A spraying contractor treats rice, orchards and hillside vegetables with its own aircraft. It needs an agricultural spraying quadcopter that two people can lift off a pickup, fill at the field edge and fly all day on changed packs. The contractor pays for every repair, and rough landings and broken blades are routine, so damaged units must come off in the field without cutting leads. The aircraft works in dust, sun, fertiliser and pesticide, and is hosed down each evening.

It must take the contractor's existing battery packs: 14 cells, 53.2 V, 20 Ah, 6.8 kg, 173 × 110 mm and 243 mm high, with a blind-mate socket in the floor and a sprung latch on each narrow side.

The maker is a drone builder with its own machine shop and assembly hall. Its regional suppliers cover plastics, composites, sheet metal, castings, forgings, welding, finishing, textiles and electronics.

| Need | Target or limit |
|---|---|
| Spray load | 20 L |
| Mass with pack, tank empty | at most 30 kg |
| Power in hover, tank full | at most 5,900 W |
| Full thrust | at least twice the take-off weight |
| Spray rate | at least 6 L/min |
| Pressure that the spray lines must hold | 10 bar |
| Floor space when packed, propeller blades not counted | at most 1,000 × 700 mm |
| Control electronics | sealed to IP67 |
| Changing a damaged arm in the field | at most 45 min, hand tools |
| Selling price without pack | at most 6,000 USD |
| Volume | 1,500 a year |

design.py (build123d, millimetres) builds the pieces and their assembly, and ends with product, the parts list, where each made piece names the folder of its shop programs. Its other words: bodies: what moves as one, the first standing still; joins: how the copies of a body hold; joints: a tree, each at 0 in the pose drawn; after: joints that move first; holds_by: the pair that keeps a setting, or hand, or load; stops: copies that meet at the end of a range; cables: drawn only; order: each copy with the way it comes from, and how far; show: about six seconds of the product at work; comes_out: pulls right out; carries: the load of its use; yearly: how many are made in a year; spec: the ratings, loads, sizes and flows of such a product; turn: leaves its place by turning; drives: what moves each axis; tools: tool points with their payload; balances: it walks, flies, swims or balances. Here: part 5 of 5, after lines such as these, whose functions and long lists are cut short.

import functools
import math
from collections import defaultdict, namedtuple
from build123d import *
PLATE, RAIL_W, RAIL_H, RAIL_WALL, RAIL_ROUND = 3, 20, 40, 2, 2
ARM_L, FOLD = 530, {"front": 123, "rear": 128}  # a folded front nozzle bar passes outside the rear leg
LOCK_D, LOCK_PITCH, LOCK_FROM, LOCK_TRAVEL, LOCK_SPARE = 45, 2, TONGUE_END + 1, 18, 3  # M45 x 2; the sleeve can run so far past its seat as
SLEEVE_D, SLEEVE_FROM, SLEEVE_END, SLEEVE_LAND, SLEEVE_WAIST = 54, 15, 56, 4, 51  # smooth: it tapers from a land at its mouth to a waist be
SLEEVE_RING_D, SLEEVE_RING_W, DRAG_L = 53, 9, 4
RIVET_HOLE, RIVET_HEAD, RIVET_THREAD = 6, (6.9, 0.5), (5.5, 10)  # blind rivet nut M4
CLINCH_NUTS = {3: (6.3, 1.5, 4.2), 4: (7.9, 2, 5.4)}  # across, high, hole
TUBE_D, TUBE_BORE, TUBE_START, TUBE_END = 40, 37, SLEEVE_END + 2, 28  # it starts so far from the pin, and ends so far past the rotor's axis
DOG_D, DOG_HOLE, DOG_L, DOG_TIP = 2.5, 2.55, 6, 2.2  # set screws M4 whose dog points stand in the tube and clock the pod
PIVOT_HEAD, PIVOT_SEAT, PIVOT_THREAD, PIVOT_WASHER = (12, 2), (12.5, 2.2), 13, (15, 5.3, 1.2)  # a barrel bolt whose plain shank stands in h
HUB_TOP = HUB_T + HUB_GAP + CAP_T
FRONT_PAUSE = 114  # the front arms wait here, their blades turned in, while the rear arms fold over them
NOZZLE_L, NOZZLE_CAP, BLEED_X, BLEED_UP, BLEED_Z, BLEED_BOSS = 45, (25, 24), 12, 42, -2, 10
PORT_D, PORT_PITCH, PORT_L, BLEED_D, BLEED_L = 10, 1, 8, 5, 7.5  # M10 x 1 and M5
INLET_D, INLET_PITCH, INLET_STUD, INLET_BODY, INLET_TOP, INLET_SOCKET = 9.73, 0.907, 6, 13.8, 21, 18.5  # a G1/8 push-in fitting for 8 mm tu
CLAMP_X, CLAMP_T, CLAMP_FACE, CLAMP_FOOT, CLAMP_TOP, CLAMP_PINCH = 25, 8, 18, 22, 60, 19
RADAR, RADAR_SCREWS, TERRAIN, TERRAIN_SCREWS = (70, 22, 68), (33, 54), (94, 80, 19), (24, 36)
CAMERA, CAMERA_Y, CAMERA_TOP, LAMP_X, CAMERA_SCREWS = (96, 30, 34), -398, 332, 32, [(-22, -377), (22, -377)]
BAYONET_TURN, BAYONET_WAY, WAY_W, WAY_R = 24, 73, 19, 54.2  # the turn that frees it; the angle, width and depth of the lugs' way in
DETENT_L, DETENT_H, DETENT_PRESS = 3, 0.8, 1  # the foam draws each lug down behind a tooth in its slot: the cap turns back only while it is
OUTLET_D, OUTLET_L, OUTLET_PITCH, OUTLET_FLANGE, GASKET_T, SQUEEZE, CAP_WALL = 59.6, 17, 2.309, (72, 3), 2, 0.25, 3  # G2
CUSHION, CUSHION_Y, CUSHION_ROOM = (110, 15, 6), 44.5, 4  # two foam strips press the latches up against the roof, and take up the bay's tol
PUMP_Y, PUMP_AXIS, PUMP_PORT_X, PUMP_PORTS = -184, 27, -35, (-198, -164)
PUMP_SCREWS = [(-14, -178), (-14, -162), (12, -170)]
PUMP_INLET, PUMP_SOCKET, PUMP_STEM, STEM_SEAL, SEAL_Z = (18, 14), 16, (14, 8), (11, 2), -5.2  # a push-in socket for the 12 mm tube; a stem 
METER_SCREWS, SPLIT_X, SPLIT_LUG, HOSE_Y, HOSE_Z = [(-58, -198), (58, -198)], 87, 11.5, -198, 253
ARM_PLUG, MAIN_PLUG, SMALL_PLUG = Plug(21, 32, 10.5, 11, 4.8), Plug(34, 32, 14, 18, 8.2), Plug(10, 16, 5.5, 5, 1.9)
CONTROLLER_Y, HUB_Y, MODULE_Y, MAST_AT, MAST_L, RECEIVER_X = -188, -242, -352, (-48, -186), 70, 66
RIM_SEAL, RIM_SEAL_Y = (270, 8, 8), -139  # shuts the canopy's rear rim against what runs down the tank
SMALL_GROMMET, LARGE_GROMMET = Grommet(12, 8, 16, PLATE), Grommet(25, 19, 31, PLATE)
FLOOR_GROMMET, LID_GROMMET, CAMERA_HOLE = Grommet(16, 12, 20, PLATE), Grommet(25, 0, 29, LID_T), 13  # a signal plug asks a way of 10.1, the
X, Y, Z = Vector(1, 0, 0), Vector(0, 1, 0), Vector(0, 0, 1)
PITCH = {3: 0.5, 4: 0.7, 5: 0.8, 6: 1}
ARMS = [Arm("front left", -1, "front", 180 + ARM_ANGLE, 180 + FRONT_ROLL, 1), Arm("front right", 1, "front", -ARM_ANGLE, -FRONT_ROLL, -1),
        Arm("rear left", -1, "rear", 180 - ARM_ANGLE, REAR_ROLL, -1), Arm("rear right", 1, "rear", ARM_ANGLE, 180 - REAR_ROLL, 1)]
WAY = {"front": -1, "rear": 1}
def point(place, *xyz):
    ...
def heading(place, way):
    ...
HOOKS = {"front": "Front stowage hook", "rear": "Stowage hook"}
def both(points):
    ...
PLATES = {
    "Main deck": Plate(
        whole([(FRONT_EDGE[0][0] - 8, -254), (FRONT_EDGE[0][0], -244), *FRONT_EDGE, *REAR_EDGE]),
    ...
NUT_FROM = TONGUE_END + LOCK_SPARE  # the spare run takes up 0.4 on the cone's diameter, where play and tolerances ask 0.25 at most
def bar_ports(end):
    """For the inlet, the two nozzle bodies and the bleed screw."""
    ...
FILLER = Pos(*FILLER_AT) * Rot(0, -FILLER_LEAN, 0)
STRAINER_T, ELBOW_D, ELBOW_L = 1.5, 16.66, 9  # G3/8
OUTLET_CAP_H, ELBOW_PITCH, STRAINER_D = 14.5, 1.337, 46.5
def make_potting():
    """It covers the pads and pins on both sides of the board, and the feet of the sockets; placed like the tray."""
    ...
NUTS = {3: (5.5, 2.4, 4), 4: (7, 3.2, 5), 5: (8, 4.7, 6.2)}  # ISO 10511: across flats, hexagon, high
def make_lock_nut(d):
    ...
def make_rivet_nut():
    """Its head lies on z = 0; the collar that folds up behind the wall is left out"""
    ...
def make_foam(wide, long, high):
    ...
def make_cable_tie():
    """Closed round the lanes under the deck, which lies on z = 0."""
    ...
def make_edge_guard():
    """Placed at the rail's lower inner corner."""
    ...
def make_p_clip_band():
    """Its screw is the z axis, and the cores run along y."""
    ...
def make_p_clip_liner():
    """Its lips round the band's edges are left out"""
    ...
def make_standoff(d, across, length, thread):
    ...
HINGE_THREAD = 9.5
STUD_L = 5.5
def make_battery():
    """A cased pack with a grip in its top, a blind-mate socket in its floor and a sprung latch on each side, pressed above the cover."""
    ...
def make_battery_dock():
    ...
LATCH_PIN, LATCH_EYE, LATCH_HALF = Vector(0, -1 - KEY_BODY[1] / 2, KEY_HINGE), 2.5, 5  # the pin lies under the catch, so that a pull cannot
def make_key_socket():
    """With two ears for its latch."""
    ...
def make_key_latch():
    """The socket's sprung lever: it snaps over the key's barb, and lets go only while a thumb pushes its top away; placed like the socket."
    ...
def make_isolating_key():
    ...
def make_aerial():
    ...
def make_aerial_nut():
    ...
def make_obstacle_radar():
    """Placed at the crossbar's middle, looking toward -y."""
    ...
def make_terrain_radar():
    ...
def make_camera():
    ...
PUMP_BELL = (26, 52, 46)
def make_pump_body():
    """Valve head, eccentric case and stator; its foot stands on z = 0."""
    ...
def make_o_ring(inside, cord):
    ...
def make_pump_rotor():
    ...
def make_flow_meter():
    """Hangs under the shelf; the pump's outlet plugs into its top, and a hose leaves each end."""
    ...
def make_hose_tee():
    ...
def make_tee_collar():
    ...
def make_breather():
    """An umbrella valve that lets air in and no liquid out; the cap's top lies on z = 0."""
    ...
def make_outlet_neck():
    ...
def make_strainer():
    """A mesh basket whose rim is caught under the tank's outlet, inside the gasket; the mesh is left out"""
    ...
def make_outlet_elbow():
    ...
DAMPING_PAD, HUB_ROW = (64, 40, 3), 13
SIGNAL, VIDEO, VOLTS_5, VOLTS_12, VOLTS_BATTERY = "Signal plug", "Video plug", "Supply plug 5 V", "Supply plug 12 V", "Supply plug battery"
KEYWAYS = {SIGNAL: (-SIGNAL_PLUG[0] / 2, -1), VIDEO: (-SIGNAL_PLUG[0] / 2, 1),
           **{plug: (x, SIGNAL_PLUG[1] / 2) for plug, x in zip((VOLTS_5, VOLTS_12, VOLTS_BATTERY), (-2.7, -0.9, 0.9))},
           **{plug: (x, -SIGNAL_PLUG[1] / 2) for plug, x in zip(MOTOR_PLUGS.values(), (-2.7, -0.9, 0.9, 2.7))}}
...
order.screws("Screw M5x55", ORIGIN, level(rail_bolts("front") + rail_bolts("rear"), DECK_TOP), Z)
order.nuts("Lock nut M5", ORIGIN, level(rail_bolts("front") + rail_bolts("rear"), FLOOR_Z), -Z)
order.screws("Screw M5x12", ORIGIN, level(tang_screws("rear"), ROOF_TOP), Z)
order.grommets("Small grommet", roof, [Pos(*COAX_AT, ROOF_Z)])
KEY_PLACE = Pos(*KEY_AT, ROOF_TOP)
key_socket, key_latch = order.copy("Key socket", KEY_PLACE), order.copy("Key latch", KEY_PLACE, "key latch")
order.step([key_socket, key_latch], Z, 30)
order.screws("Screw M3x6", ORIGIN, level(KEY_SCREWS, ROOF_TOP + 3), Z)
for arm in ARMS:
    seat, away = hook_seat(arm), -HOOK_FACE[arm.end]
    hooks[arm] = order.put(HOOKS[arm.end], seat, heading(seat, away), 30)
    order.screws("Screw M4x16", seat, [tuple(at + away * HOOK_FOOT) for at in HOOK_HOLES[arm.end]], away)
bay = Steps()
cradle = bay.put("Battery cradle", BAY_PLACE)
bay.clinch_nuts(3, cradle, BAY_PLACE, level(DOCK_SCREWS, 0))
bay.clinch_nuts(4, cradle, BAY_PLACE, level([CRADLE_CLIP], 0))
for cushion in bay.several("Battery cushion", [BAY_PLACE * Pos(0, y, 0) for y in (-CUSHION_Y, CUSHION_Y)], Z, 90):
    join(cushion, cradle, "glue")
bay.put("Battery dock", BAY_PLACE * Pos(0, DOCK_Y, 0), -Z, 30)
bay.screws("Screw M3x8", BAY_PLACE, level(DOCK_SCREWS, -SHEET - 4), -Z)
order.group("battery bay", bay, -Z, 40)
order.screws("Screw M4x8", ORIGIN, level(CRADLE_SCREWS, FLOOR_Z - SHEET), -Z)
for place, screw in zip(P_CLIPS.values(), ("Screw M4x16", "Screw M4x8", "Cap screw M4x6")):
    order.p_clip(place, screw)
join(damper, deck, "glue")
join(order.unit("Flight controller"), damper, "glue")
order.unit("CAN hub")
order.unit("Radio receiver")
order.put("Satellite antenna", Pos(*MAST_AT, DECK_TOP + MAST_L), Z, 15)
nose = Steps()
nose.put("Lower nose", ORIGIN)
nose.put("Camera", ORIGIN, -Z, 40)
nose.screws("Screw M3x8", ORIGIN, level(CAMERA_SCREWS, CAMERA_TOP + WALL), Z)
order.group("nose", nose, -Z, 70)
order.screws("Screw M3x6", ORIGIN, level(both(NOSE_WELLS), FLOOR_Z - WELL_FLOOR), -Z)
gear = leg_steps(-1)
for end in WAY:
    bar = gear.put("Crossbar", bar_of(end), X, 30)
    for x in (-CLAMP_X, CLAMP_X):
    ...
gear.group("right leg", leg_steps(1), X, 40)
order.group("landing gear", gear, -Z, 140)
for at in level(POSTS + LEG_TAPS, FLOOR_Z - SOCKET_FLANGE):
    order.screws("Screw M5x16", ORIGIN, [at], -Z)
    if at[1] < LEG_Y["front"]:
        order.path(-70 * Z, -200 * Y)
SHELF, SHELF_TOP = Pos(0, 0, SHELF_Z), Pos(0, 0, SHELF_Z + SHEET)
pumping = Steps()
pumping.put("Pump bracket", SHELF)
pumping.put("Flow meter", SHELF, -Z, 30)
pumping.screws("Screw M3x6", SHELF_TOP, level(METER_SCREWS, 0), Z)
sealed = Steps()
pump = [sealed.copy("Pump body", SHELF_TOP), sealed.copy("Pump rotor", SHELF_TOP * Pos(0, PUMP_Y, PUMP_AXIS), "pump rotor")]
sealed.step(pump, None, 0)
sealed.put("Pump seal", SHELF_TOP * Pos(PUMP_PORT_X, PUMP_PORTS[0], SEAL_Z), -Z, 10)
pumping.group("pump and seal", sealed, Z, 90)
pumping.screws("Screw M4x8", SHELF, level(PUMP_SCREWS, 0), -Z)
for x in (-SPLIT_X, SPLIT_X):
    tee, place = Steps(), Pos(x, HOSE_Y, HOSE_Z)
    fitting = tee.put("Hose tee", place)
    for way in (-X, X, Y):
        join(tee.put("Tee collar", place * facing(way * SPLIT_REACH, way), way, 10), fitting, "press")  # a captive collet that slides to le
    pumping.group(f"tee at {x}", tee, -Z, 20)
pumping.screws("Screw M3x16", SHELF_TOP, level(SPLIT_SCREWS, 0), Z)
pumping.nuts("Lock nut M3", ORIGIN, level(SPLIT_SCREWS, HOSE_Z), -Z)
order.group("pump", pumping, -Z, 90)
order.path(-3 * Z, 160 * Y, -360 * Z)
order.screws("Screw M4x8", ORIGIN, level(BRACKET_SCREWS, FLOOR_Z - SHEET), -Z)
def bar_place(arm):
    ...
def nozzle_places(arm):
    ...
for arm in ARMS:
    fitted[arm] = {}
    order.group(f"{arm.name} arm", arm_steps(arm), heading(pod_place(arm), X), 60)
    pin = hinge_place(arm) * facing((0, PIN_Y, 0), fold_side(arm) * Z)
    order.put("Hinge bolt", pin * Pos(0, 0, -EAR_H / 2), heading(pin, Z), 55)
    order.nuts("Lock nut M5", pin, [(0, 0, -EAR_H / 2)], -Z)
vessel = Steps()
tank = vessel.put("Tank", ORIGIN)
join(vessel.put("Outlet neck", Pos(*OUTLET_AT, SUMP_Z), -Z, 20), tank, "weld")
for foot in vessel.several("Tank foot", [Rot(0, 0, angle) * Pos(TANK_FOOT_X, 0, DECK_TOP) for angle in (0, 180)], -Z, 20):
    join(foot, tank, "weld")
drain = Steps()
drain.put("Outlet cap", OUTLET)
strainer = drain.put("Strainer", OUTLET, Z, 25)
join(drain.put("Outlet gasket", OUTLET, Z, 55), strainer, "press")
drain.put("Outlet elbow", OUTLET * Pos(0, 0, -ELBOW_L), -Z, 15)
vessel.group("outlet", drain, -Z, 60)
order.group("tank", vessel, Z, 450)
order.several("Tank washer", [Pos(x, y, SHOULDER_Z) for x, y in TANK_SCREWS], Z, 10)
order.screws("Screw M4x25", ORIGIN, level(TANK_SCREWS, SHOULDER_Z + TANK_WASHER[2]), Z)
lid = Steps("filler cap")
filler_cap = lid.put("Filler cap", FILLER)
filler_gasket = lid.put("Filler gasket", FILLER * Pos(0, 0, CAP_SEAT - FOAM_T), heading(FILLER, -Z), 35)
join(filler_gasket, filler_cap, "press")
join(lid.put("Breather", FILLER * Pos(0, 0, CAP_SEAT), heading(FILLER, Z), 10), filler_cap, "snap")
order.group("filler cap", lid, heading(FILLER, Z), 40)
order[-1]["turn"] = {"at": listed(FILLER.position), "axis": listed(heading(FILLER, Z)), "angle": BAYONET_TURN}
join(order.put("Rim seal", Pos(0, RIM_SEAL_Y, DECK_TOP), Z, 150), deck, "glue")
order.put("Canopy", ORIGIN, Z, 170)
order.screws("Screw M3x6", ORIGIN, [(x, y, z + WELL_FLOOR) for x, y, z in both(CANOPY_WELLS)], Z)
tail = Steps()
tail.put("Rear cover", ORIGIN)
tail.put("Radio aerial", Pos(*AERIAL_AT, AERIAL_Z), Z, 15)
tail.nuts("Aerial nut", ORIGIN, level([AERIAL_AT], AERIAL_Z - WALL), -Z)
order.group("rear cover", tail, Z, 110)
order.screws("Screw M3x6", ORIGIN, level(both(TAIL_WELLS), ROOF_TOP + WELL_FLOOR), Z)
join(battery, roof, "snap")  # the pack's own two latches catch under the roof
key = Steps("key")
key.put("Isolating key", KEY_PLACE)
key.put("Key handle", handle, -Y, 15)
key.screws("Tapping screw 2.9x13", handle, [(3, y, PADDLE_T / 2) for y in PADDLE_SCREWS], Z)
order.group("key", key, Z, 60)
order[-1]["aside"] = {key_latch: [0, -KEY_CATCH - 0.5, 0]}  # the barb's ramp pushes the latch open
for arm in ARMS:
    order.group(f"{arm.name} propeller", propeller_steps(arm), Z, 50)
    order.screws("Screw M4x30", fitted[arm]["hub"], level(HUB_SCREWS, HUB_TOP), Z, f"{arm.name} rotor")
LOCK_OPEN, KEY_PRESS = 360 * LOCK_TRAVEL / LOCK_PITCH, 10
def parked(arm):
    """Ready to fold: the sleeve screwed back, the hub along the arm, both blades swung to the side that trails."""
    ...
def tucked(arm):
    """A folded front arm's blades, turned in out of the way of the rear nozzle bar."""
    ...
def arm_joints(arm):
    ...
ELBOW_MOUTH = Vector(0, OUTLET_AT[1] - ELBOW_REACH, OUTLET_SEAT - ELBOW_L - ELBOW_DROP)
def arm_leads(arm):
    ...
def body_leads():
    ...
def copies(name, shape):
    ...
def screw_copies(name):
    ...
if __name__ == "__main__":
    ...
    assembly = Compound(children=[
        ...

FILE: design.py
        *copies("Rivet nut", make_rivet_nut()),  # Rivet nut
        *copies("Cable tie", make_cable_tie()),  # Cable tie
        *copies("Edge guard", make_edge_guard()),  # Edge guard
        *copies("P-clip band", make_p_clip_band()),  # P-clip band
        *copies("P-clip liner", make_p_clip_liner()),  # P-clip liner
        *copies("Frame post", make_standoff(5, 8, RAIL_H, 12)),  # Frame post
        *copies("Antenna mast", make_standoff(4, 7, MAST_L, 9)),  # Antenna mast
        *copies("Potting", make_potting()),  # Potting
        *copies("Rim seal", make_foam(*RIM_SEAL)),  # Rim seal
        *copies("Battery cushion", make_foam(*CUSHION)),  # Battery cushion
        *copies("Battery", make_battery()),  # Battery
        *copies("Battery dock", make_battery_dock()),  # Battery dock
        *copies("Key socket", make_key_socket()),  # Key socket
        *copies("Isolating key", make_isolating_key()),  # Isolating key
        *copies("Key latch", make_key_latch()),  # Key latch
        *copies("Main plug", make_plug_pair(MAIN_PLUG)),  # Main plug
        *copies("Arm plug", make_plug_pair(ARM_PLUG)),  # Arm plug
        *copies("Small plug", make_plug_pair(SMALL_PLUG)),  # Small plug
        *copies(SIGNAL, make_signal_plug(SIGNAL)),  # Signal plug
        *copies(VIDEO, make_signal_plug(VIDEO)),  # Video plug
        *copies(VOLTS_5, make_signal_plug(VOLTS_5)),  # Supply plug 5 V
        *copies(VOLTS_12, make_signal_plug(VOLTS_12)),  # Supply plug 12 V
        *copies(VOLTS_BATTERY, make_signal_plug(VOLTS_BATTERY)),  # Supply plug battery
        *copies("Motor plug front left", make_signal_plug("Motor plug front left")),  # Motor plug front left
        *copies("Motor plug front right", make_signal_plug("Motor plug front right")),  # Motor plug front right
        *copies("Motor plug rear left", make_signal_plug("Motor plug rear left")),  # Motor plug rear left
        *copies("Motor plug rear right", make_signal_plug("Motor plug rear right")),  # Motor plug rear right
        *copies("Flight controller", make_unit("Flight controller")),  # Flight controller
        *copies("Damping pad", make_foam(*DAMPING_PAD)),  # Damping pad
        *copies("CAN hub", make_unit("CAN hub")),  # CAN hub
        *copies("Power module", make_unit("Power module")),  # Power module
        *copies("Radio receiver", make_unit("Radio receiver")),  # Radio receiver
        *copies("Satellite antenna", make_gnss()),  # Satellite antenna
        *copies("Radio aerial", make_aerial()),  # Radio aerial
        *copies("Aerial nut", make_aerial_nut()),  # Aerial nut
        *copies("Camera", make_camera()),  # Camera
        *copies("Obstacle radar", make_obstacle_radar()),  # Obstacle radar
        *copies("Terrain radar", make_terrain_radar()),  # Terrain radar
        *copies("Pump body", make_pump_body()),  # Pump body
        *copies("Pump rotor", make_pump_rotor()),  # Pump rotor
        *copies("Pump seal", make_o_ring(*STEM_SEAL)),  # Pump seal
        *copies("Flow meter", make_flow_meter()),  # Flow meter
        *copies("Hose tee", make_hose_tee()),  # Hose tee
        *copies("Tee collar", make_tee_collar()),  # Tee collar
        *copies("Outlet neck", make_outlet_neck()),  # Outlet neck
        *copies("Breather", make_breather()),  # Breather
        *copies("Strainer", make_strainer()),  # Strainer
        *copies("Outlet elbow", make_outlet_elbow()),  # Outlet elbow
        *copies("Lock nut M3", make_lock_nut(3)),  # Lock nut M3
        *copies("Lock nut M4", make_lock_nut(4)),  # Lock nut M4
        *copies("Lock nut M5", make_lock_nut(5)),  # Lock nut M5
        *screw_copies("Screw M3x4"),  # Screw M3x4
        *screw_copies("Screw M3x6"),  # Screw M3x6
        *screw_copies("Screw M3x8"),  # Screw M3x8
        *screw_copies("Screw M3x12"),  # Screw M3x12
        *screw_copies("Screw M3x16"),  # Screw M3x16
        *screw_copies("Screw M4x8"),  # Screw M4x8
        *screw_copies("Screw M4x16"),  # Screw M4x16
        *screw_copies("Screw M4x25"),  # Screw M4x25
        *screw_copies("Screw M4x30"),  # Screw M4x30
        *screw_copies("Screw M4x35"),  # Screw M4x35
        *screw_copies("Screw M4x40"),  # Screw M4x40
        *screw_copies("Screw M5x12"),  # Screw M5x12
        *screw_copies("Screw M5x16"),  # Screw M5x16
        *screw_copies("Screw M5x55"),  # Screw M5x55
        *screw_copies("Screw M6x12"),  # Screw M6x12
        *screw_copies("Cap screw M3x20"),  # Cap screw M3x20
        *screw_copies("Cap screw M4x6"),  # Cap screw M4x6
        *screw_copies("Cap screw M4x20"),  # Cap screw M4x20
        *screw_copies("Cap screw M4x30"),  # Cap screw M4x30
        *screw_copies("Cap screw M6x14"),  # Cap screw M6x14
        *screw_copies("Tapping screw 2.2x6.5"),  # Tapping screw 2.2x6.5
        *screw_copies("Tapping screw 2.9x13"),  # Tapping screw 2.9x13
    ])

YELLOW, YELLOW_PAINT, BLACK_PLASTIC, BLACK_METAL, ANODISED = "#f4e616 plastic", "#f4e616 paint", "#1b1b1c plastic", "#18181a paint", "#18181a anodised"
ALUMINIUM, SHEET_ALUMINIUM, PROFILE, DIE_CAST, NYLON = "aluminium 6061-T6", "aluminium 5052-H32", "aluminium 6063-T6", "aluminium A380", "PA6-GF30"


def thread(male, d, pitch, start, end):
    return {"male": male, "d": d, "pitch": pitch, "from": listed(Vector(start)), "to": listed(Vector(end))}


def nut_threads(d, points, way, depth):
    return [thread(False, d, PITCH[d], at, Vector(at) + way * depth) for at in points]


def made(name, material, finish, **more):
    return {name: {"folder": name.lower().replace(" ", "_"), "material": material, "finish": finish, **more}}


def bought(name, what, material, finish, grams, **more):
    return {name: {"bought": what, "material": material, "finish": finish, "grams": grams, **more}}


MOTOR_NAME = "frameless brushless outrunner motor 96 x 20, 36 slots, 40 poles, 100 rpm/V, 14S, 130 A peak"
KEY_NAME = "anti-spark isolator socket with a sprung thumb latch, 65 V 250 A, 500 A peak"
P_CLIP_NAME = "rubber-lined steel cable clip for 16 mm, band 12 wide, for an M4 screw"
PUMP_NAME, TEE_NAME = "brushless motor 14S 150 W with its controller and diaphragm pump head, 8 L/min, 1 MPa, 12 mm push-in inlet, IP67", "push-in tee, 8 mm tube, 10 bar"
pieces = {name: entry for group in (
    *(made(name, ALUMINIUM, ANODISED) for name in (*PLATES, "Side rail", *(f"Arm root {arm.name}" for arm in ARMS), "Crossbar", "Radar clamp", "Propeller hub", "Hub plate")),
    *(made(name, SHEET_ALUMINIUM, ANODISED) for name in ("Battery cradle", "Pump bracket")),
    *(made(name, "aluminium 6061-T4", ANODISED) for name in ("Landing frame", "Left landing frame")),
    made("Leg socket", DIE_CAST, BLACK_METAL), made("Nozzle hanger", PROFILE, ANODISED), made("Root block", PROFILE, ANODISED),
    made("Arm socket", ALUMINIUM, ANODISED, threads=[thread(True, LOCK_D, LOCK_PITCH, (LOCK_FROM, 0, 0), (TUBE_START, 0, 0))]),
    made("Lock sleeve", ALUMINIUM, ANODISED, threads=[thread(False, LOCK_D, LOCK_PITCH, (0, 0, NUT_FROM), (0, 0, SLEEVE_END))]),
    made("Motor mount", PROFILE, YELLOW_PAINT), made("Controller box", DIE_CAST, YELLOW_PAINT), made("Controller lid", SHEET_ALUMINIUM, YELLOW_PAINT),
    made("Motor base", ALUMINIUM, YELLOW_PAINT), made("Motor bell", ALUMINIUM, YELLOW_PAINT), made("Flux ring", "mild steel S235", YELLOW_PAINT), made("Motor shaft", "stainless steel 303", "stainless steel"),
    *(made(name, NYLON, BLACK_PLASTIC) for name in ("Leg tee A", "Leg tee B", "Lower nose")), made("Hose clip", "PA6", BLACK_PLASTIC),
    *(made(name, "TPU", BLACK_PLASTIC) for name in (*HOOKS.values(), "Key handle")),  # 74 Shore D, stiff and yet safe from knocks
    *(made(name, NYLON, "#2e2e30 plastic") for name in ("Blade CCW", "Blade CW")), made("Blade bush", ALUMINIUM, ANODISED),
    *(made(f"{end.capitalize()} bar shell A", "PP-GF30", BLACK_PLASTIC, threads=[thread(False, port.tap, port.pitch or PITCH[port.tap], port.at, port.at + port.along * port.thread) for port in bar_ports(end)]) for end in WAY),
    *(made(f"{end.capitalize()} bar shell B", "PP-GF30", BLACK_PLASTIC) for end in WAY), made("Board tray", "PC V0", BLACK_PLASTIC),
    made("Canopy", "ASA", YELLOW), made("Rear cover", "ASA", YELLOW), made("Light cap", "PC", "#2f9440 plastic"),
    *(made(name, "HDPE", "#e9e9ec plastic") for name in ("Tank", "Tank foot")), made("Filler cap", "PP", BLACK_PLASTIC),
    made("Outlet cap", "PP", BLACK_PLASTIC, threads=[thread(False, OUTLET_D, OUTLET_PITCH, (0, 0, STRAINER_T), (0, 0, OUTLET_CAP_H)), thread(False, ELBOW_D, ELBOW_PITCH, (0, 0, 0), (0, 0, -ELBOW_L))]),
    made("Outlet gasket", "rubber FKM", "black rubber"), made("Lead bush", "silicone", "black rubber"), made("Filler gasket", "foam", "black rubber"),  # closed-cell EPDM
    made("Distribution board", "FR4", "green"), made("Light board", "FR4", "white"),
    *(bought(f"{end} arm tube", f"carbon fibre tube 40 x 37 x {ARM_L + TUBE_END - TUBE_START}, {end.lower()} holes", "carbon fibre", "#101012 paint", 137) for end in ("Front", "Rear")),
    bought("Stator", MOTOR_NAME, "electrical steel", "copper", 560),
    bought("Magnet ring", MOTOR_NAME, "neodymium", "nickel", 88),
    {name: {"bought": "BEARING 6902"} for name in ("Bearing outer ring", "Bearing inner ring")},  # sealed on both sides; balls and seals are one ring
    bought("Speed controller", "brushless speed controller board 14S, 65 V 110 A, 130 A peak, 100 V MOSFETs, CAN and PWM, 5 V light output, with tails, potted IP67", "FR4", "#1d5c34 plastic", 95),  # the potting round it is left out
    bought("Phase plug", "gold-plated bullet plug 4 mm with a collar, 60 A, 130 A peak", "brass", "brass", 2.3),
    bought("Inner spacer", "spacer ring 15 x 19 x 13, faces ground, stainless", "stainless steel", "stainless steel", 11),
    bought("Wave washer", "bearing preload wave washer for a 28 mm bore, 27.4 x 23 x 0.3, 50 N", "stainless spring steel", "stainless steel", 0.4, flexible=True),
    bought("Dog screw", "socket set screw with dog point ISO 4028 M4 x 6", "stainless steel", "blackened steel", 0.4, threads=[thread(True, 4, 0.7, (0, 0, 0), (0, 0, DOG_TIP - DOG_L))]),
    bought("Hinge bush", "flanged composite bush 6 x 8 x 8, flange 12", "mild steel strip with sintered bronze and PTFE lining", "tin-plated steel", 1.8),
    bought("Hinge bolt", "low-head shoulder screw 6 x 40, M5, head 10 x 3, 12.9", "alloy steel 12.9", "blackened steel", 11.8, threads=[thread(True, 5, 0.8, (0, 0, 0), (0, 0, -HINGE_THREAD))]),
    bought("Drag screw", "nylon-tipped socket set screw M3 x 4", "stainless steel", "blackened steel", 0.2, threads=[thread(True, 3, 0.5, (0, 0, 0), (0, 0, -DRAG_L))]),
    bought("Pivot bush", "barrel bolt 8 x 18.4, M5 inside, head 12 x 2, hardened and ground, with a locking patch", "stainless steel 420", "stainless steel", 6.9, threads=nut_threads(5, [(0, 0, HUB_TOP)], -Z, PIVOT_THREAD)),
    bought("Pivot washer", "large washer M5 ISO 7093, 15 x 1.2, stainless", "stainless steel", "stainless steel", 1.5),
    bought("Disc spring", "disc spring DIN 2093 C, 16 x 8.2 x 0.4, 154 N", "stainless spring steel", "stainless steel", 0.47, flexible=True),
    bought("Friction washer", "acetal washer 8.2 x 28 x 0.5", "acetal", BLACK_PLASTIC, 0.4), bought("Lift washer", "large washer M6 ISO 7093, 18 x 1.6, stainless", "stainless steel", "stainless steel", 2.8),
    bought("Nozzle body", "nozzle body with diaphragm anti-drip valve, adjustable stud M10 x 1 with its lock nut and O-ring, 10 bar", "PP", BLACK_PLASTIC, 18,
           threads=[thread(True, PORT_D, PORT_PITCH, (0, 0, 0), (0, 0, STUD_L))]),
    bought("Nozzle cap", "quarter-turn nozzle cap with flat-fan tip 110-02, 1 L/min at 5 bar", "acetal", YELLOW, 6),
    bought("Bar inlet", "push-in fitting G1/8 with its O-ring, round body, 8 mm tube, 10 bar", "acetal", BLACK_PLASTIC, 4, threads=[thread(True, INLET_D, INLET_PITCH, (0, 0, 0), (0, 0, -INLET_STUD))]),
    bought("Bleed screw", "air bleed screw M5 with its O-ring, 10 bar", "stainless steel", "blackened steel", 2, threads=[thread(True, BLEED_D, PITCH[BLEED_D], (0, 0, 0), (0, 0, -BLEED_L))]),
    bought("Edge trim", "rubber grommet strip for a 3 mm panel, cut to length", "rubber", "black rubber", 0.8, flexible=True),
    *(bought(name, f"push-in rubber grommet for a {hole} mm hole, {hole} x {inner}, {panel} mm panel", "rubber", "black rubber", grams, flexible=True)
      for name, (hole, inner, _, panel), grams in (("Small grommet", SMALL_GROMMET, 1), ("Floor grommet", FLOOR_GROMMET, 1.3), ("Large grommet", LARGE_GROMMET, 3))),
    bought("Lid grommet", "sealing grommet with five ways for a 25 mm hole, 1.5 mm panel, IP67, supplied on the speed controller's tails", "rubber", "black rubber", 3.3, flexible=True),
    bought("Rail sleeve", "aluminium round spacer M5 x 38, plain, outside 10", "aluminium", "aluminium", 5.8), {f"Clinch nut M{d}": {"bought": f"CLINCH M{d}"} for d in CLINCH_NUTS},
    bought("Rivet nut", "blind rivet nut M4, reduced head, sheet 0.5-3, steel", "zinc steel", "zinc steel", 1.1, threads=[thread(False, 4, 0.7, *((0, 0, -z) for z in RIVET_THREAD))]),
    bought("Cable tie", "screw-mount cable tie 4.8 x 150, M3 eye, weatherproof", "PA6", BLACK_PLASTIC, 0.9),
    bought("Edge guard", "adhesive rubber edge guard, angle 25 x 10 x 1, cut to length", "rubber", "black rubber", 3.4, flexible=True),
    bought("P-clip band", P_CLIP_NAME, "zinc steel", "zinc steel", 6.8), bought("P-clip liner", P_CLIP_NAME, "rubber", "black rubber", 1.7, flexible=True),
    bought("Frame post", "hexagon standoff M5 x 40, aluminium", "aluminium", BLACK_METAL, 7, threads=nut_threads(5, [(0, 0, 0)], Z, 12) + nut_threads(5, [(0, 0, RAIL_H)], -Z, 12)),
    bought("Antenna mast", "hexagon standoff M4 x 70, aluminium", "aluminium", BLACK_METAL, 8, threads=nut_threads(4, [(0, 0, 0)], Z, 9) + nut_threads(4, [(0, 0, MAST_L)], -Z, 9)),
    bought("Potting", "clear two-part polyurethane potting resin, V0", "resin", "clear", 105),
    bought("Rim seal", "adhesive closed-cell EPDM foam strip 8 x 8, 270 long", "foam", "black rubber", 2.5), bought("Battery cushion", "adhesive closed-cell EPDM foam strip 15 x 6, 110 long", "foam", "black rubber", 1.5),
    bought("Battery", "smart lithium-polymer battery 14S 53.2 V 20 Ah, with protection board and thermistor", "PC-ABS", "#2a2a2c plastic", 6800),
    bought("Battery dock", "blind-mate battery connector, 2 poles, polarised, 65 V 250 A, 500 A peak", "PA6", BLACK_PLASTIC, 60),
    bought("Key socket", KEY_NAME, "PA6", BLACK_PLASTIC, 30), bought("Key latch", KEY_NAME, "PA6", BLACK_PLASTIC, 2),
    bought("Isolating key", "anti-spark isolator link plug with a barb for the latch, 65 V 250 A, 500 A peak", "PA6", BLACK_PLASTIC, 35),
    bought("Main plug", "keyed latching power connector pair, 8 mm contacts, 65 V 250 A, 500 A peak, IP67", "PA6", BLACK_PLASTIC, 40),
    bought("Arm plug", "keyed latching power connector pair, 4.5 mm contacts, 65 V 90 A, 120 A peak, IP67", "PA6", "#e8b400 plastic", 18),
    bought("Small plug", "keyed latching power connector pair, 65 V 15 A, IP67", "PA6", "#e8b400 plastic", 3),
    *(bought(name, f"keyed sealed signal plug, coding {coding}, 2 to 6 poles, 65 V 5 A, IP67", "PA6", BLACK_PLASTIC, 1) for name, coding in zip(KEYWAYS, "ABCDEFGHJ")),
    bought("Flight controller", "flight controller 5 V 3 W, with inertial sensors and barometer, IP67", "aluminium", "aluminium", 90), bought("Damping pad", "adhesive damping pad 64 x 40 x 3", "foam", "black rubber", 3),
    bought("CAN hub", "CAN and PWM signal hub, 11 sockets, 12 V 1 W, IP67", "ABS", BLACK_PLASTIC, 45),
    bought("Power module", "step-down power module, 65 V in, 100 V surge, 12 V 5 A and 5 V 3 A out, IP67", "aluminium", BLACK_METAL, 40),
    bought("Radio receiver", "radio link 2.4 GHz, control receiver and 1080p video transmitter, 5 V 5 W, IP67", "ABS", BLACK_PLASTIC, 25),
    bought("Satellite antenna", "satellite receiver with compass, 5 V 0.5 W, IP67", "ABS", BLACK_PLASTIC, 40, threads=[thread(True, 4, 0.7, (0, 0, 0), (0, 0, -6))]),
    bought("Radio aerial", "stub aerial 2.4 GHz, M6 stud", "TPE", BLACK_PLASTIC, 6, threads=[thread(True, 6, 0.75, (0, 0, 0), (0, 0, -10))]),
    bought("Aerial nut", "panel nut M6 x 0.75", "brass", "nickel", 0.55, threads=[thread(False, 6, 0.75, (0, 0, 0), (0, 0, 2.5))]),
    bought("Camera", "camera 1080p with two lamps, Ethernet video output, 12 V 8 W, IP67", "aluminium", "#3c3c3e paint", 95, threads=nut_threads(3, level(CAMERA_SCREWS, CAMERA_TOP), -Z, 7)),
    bought("Obstacle radar", "obstacle radar 24 GHz, 12 V 2 W, CAN, IP67", "PC", BLACK_PLASTIC, 110, threads=nut_threads(3, both([(CLAMP_X, -CLAMP_FACE, z) for z in RADAR_SCREWS]), -Y, 7)),
    bought("Terrain radar", "terrain radar 24 GHz, 12 V 2 W, CAN, IP67", "PC", BLACK_PLASTIC, 130, threads=nut_threads(3, both([(CLAMP_X, y, -CLAMP_FOOT) for y in TERRAIN_SCREWS]), -Z, 8)),
    bought("Pump body", PUMP_NAME, "PA6", BLACK_PLASTIC, 320, threads=nut_threads(4, level(PUMP_SCREWS, 0), Z, 8)), bought("Pump rotor", PUMP_NAME, "steel", BLACK_METAL, 70),
    {"Pump seal": {"bought": f"ORING {STEM_SEAL[0]}x{STEM_SEAL[1]}", "material": "rubber FKM"}},
    bought("Flow meter", "turbine flow meter 0.5 to 10 L/min, 12 V 0.2 W, two 8 mm outlets, 10 bar, IP67", "acetal", BLACK_PLASTIC, 55, threads=nut_threads(3, level(METER_SCREWS, 0), -Z, 4)),
    bought("Hose tee", TEE_NAME, "PBT", BLACK_PLASTIC, 10), bought("Tee collar", TEE_NAME, "acetal", "#1a1ab4 plastic", 0.4),
    bought("Outlet neck", "spin-weld tank fitting G2 male", "HDPE", "white plastic", 24, threads=[thread(True, OUTLET_D, OUTLET_PITCH, (0, 0, -OUTLET_FLANGE[1]), (0, 0, -OUTLET_L))]),
    bought("Breather", "push-in tank breather valve for an 8 mm hole, 10 L/min of air at 0.5 kPa", "rubber", "black rubber", 1.2, flexible=True),
    bought("Tank washer", "large washer M4 ISO 7093, 12 x 1, stainless", "stainless steel", "stainless steel", 0.8),
    bought("Strainer", "tank outlet strainer basket, 50 mesh", "PP", "white plastic", 9),
    bought("Outlet elbow", "push-in elbow G3/8 with its O-ring, 12 mm tube, 10 bar", "PBT", BLACK_PLASTIC, 30, threads=[thread(True, ELBOW_D, ELBOW_PITCH, (0, 0, 0), (0, 0, ELBOW_L - 1))]),
    {f"Lock nut M{d}": {"bought": f"ISO10511 M{d}", "finish": "blackened steel"} for d in NUTS},
    {name: {"bought": f"{standard} {'M' * (standard != 'TAPPING')}{d}x{length}", "finish": "blackened steel"} for name, (standard, d, length) in SCREWS.items()},
) for name, entry in group.items()}

READY = {joint: value for arm in ARMS for joint, value in parked(arm).items()}
FOLDING = [(READY, 0.6), ({f"{arm.name} fold": FRONT_PAUSE for arm in ARMS[:2]}, 0.6), ({**tucked(ARMS[0]), **tucked(ARMS[1])}, 0.2),
           *(({f"{arm.name} fold": FOLD[arm.end] for arm in arms}, seconds) for arms, seconds in ((ARMS[2:], 0.7), (ARMS[:2], 0.2)))]
UNFOLDING = [({joint: [0, *(earlier[joint] for earlier, _ in FOLDING[:k] if joint in earlier)][-1] for joint in move}, seconds) for k, (move, seconds) in enumerate(FOLDING)][::-1]

product = {
    "name": "Agricultural spraying quadcopter",
    "yearly": 1500,
    "pieces": pieces,
    "bodies": dict(BODIES),
    "joins": JOINS,
    "joints": [*(joint for arm in ARMS for joint in arm_joints(arm)),
               {"name": "pump", "type": "hinge", "on": "frame", "moves": "pump rotor", "at": listed(point(SHELF_TOP, PUMP_BELL[0], PUMP_Y, PUMP_AXIS)), "axis": [1, 0, 0]},
               # A bayonet, pressed down and turned: at the end of its turn the cap lifts off
               {"name": "filler cap", "type": "turn-slide", "on": "frame", "moves": "filler cap", "at": listed(FILLER.position), "axis": listed(heading(FILLER, Z)),
                "range": {"slide": [-DETENT_PRESS, 0], "turn": [0, BAYONET_TURN + 1]}, "after": {"filler cap.slide": -DETENT_PRESS}, "holds_by": [filler_gasket, tank]},
               {"name": "isolating key", "type": "slide", "on": "frame", "moves": "key", "at": listed(KEY_PLACE.position), "axis": [0, 0, 1], "range": [0, 40], "comes_out": True,
                "after": {"key latch": KEY_PRESS}, "holds_by": "hand"},  # plugged in, the latch holds it; unlatched, it is in the hand
               {"name": "key latch", "type": "hinge", "on": "frame", "moves": "key latch", "at": listed(point(KEY_PLACE, *LATCH_PIN)), "axis": [1, 0, 0], "range": [0, KEY_PRESS], "holds_by": [key_latch, key_socket]}],
    "stops": [stop for arm in ARMS for stop in ({"joint": f"{arm.name} fold", "at": 0, "between": [fitted[arm]["socket"], roots[arm]]},
                                                {"joint": f"{arm.name} fold", "at": FOLD[arm.end], "between": [fitted[arm]["tube"], hooks[arm]]},
                                                {"joint": f"{arm.name} lock", "at": 0, "between": [fitted[arm]["sleeve"], roots[arm]]},
                                                {"joint": f"{arm.name} lock", "at": LOCK_OPEN, "between": [fitted[arm]["sleeve"], fitted[arm]["stop"]]})],
    # 100 rpm/V gives 0.095 N m/A. Loaded hover: 110 N a rotor at 2,650 rpm, 4.7 N m, 50 A in the phases. Full thrust: 285 N at 4,300 rpm, 12.3 N m, 130 A, 49 V
    "drives": [*({"joint": f"{arm.name} rotor", "by": [fitted[arm]["stator"], fitted[arm]["magnets"]], "rated": 5, "peak": 12.3, "speed": 25800} for arm in ARMS),
               {"joint": "pump", "by": pump, "rated": 0.4, "peak": 0.8, "speed": 21000}],
    "tools": [{"on": tank, "at": [0, -12, 365], "payload_kg": 20}],
    "balances": True,
    # Battery rail, 49 to 60.9 V, 110 A in loaded hover and 480 A for seconds: battery (its protection board is the main fuse) > dock > latched isolating key (in the plus lead:
    #   pulling it cuts every drive) > two 16 mm2 cores, run as one pair > main plug > potted distribution board. In hover all power leads together put 6 uT on the compass.
    #   Each arm plug > two 6 mm2 cores through root, socket and tube (120 A at most) > speed controller > three phase plugs > stator; the controller's 5 V output > two leads > light board.
    #   Small plugs, each behind a fuse that breaks 1,500 A > pump (3 A) and power module (1.5 A).
    # 5 V 3 A: power module > red and black leads > flight controller > satellite antenna and radio receiver.
    # 12 V 5 A: power module > red and black leads > camera and lamps; power module > CAN hub. The grey multi-core leads carry the signals, and the supply of radars and meter:
    #   hub > flight controller, four speed controllers, pump, flow meter, camera and lamps, front radar (> terrain radar) and rear radar, each by a plug of its own;
    # flight controller > satellite antenna and radio receiver; camera > video lead > receiver. The motors have no encoders or brakes.
    # Liquid: sump > strainer > elbow > 12 mm hose > pump > flow meter > two tees > four 8 mm hoses inside the arms > nozzle bars, each with a bleed screw > eight tips.
    "cables": [*body_leads(), *(cable for arm in ARMS for cable in arm_leads(arm))],
    "order": order,
    "show": [*({"move": move, "seconds": seconds} for move, seconds in FOLDING + UNFOLDING),
             {"light": True, "move": {"pump": 1440, **{f"{arm.name} rotor": 1440 * arm.hand for arm in ARMS}}, "seconds": 2.5, "steady": True}],
    "carries": [{"on": [tank], "newtons": 200}],
    "spec": {"grams": 24800,  # 18 kg and the 6.8 kg battery, with an empty tank
             "volts": 53.2, "watts": 5900,
             "loads": [{"on": fitted[ARMS[1]]["mount"], "newtons": 285, "way": [0, 0, 1]},  # one rotor's full thrust
                       {"in": fitted[ARMS[1]]["bar"], "bar": 10}],  # the pump against blocked tips
             "flows": [{"of": "water", "bar": 0, "in": listed(point(FILLER, 0, 0, 10)), "out": listed(ELBOW_MOUTH + 3 * Y), "bore": 6},
                       {"of": "water", "bar": 5, "in": listed(point(bar_place(ARMS[1]), 0, 0, INLET_TOP - 2)), "out": listed(point(nozzle_places(ARMS[1])[0], 0, 0, 4 - NOZZLE_L - NOZZLE_CAP[1])), "bore": 1.5}]},
}
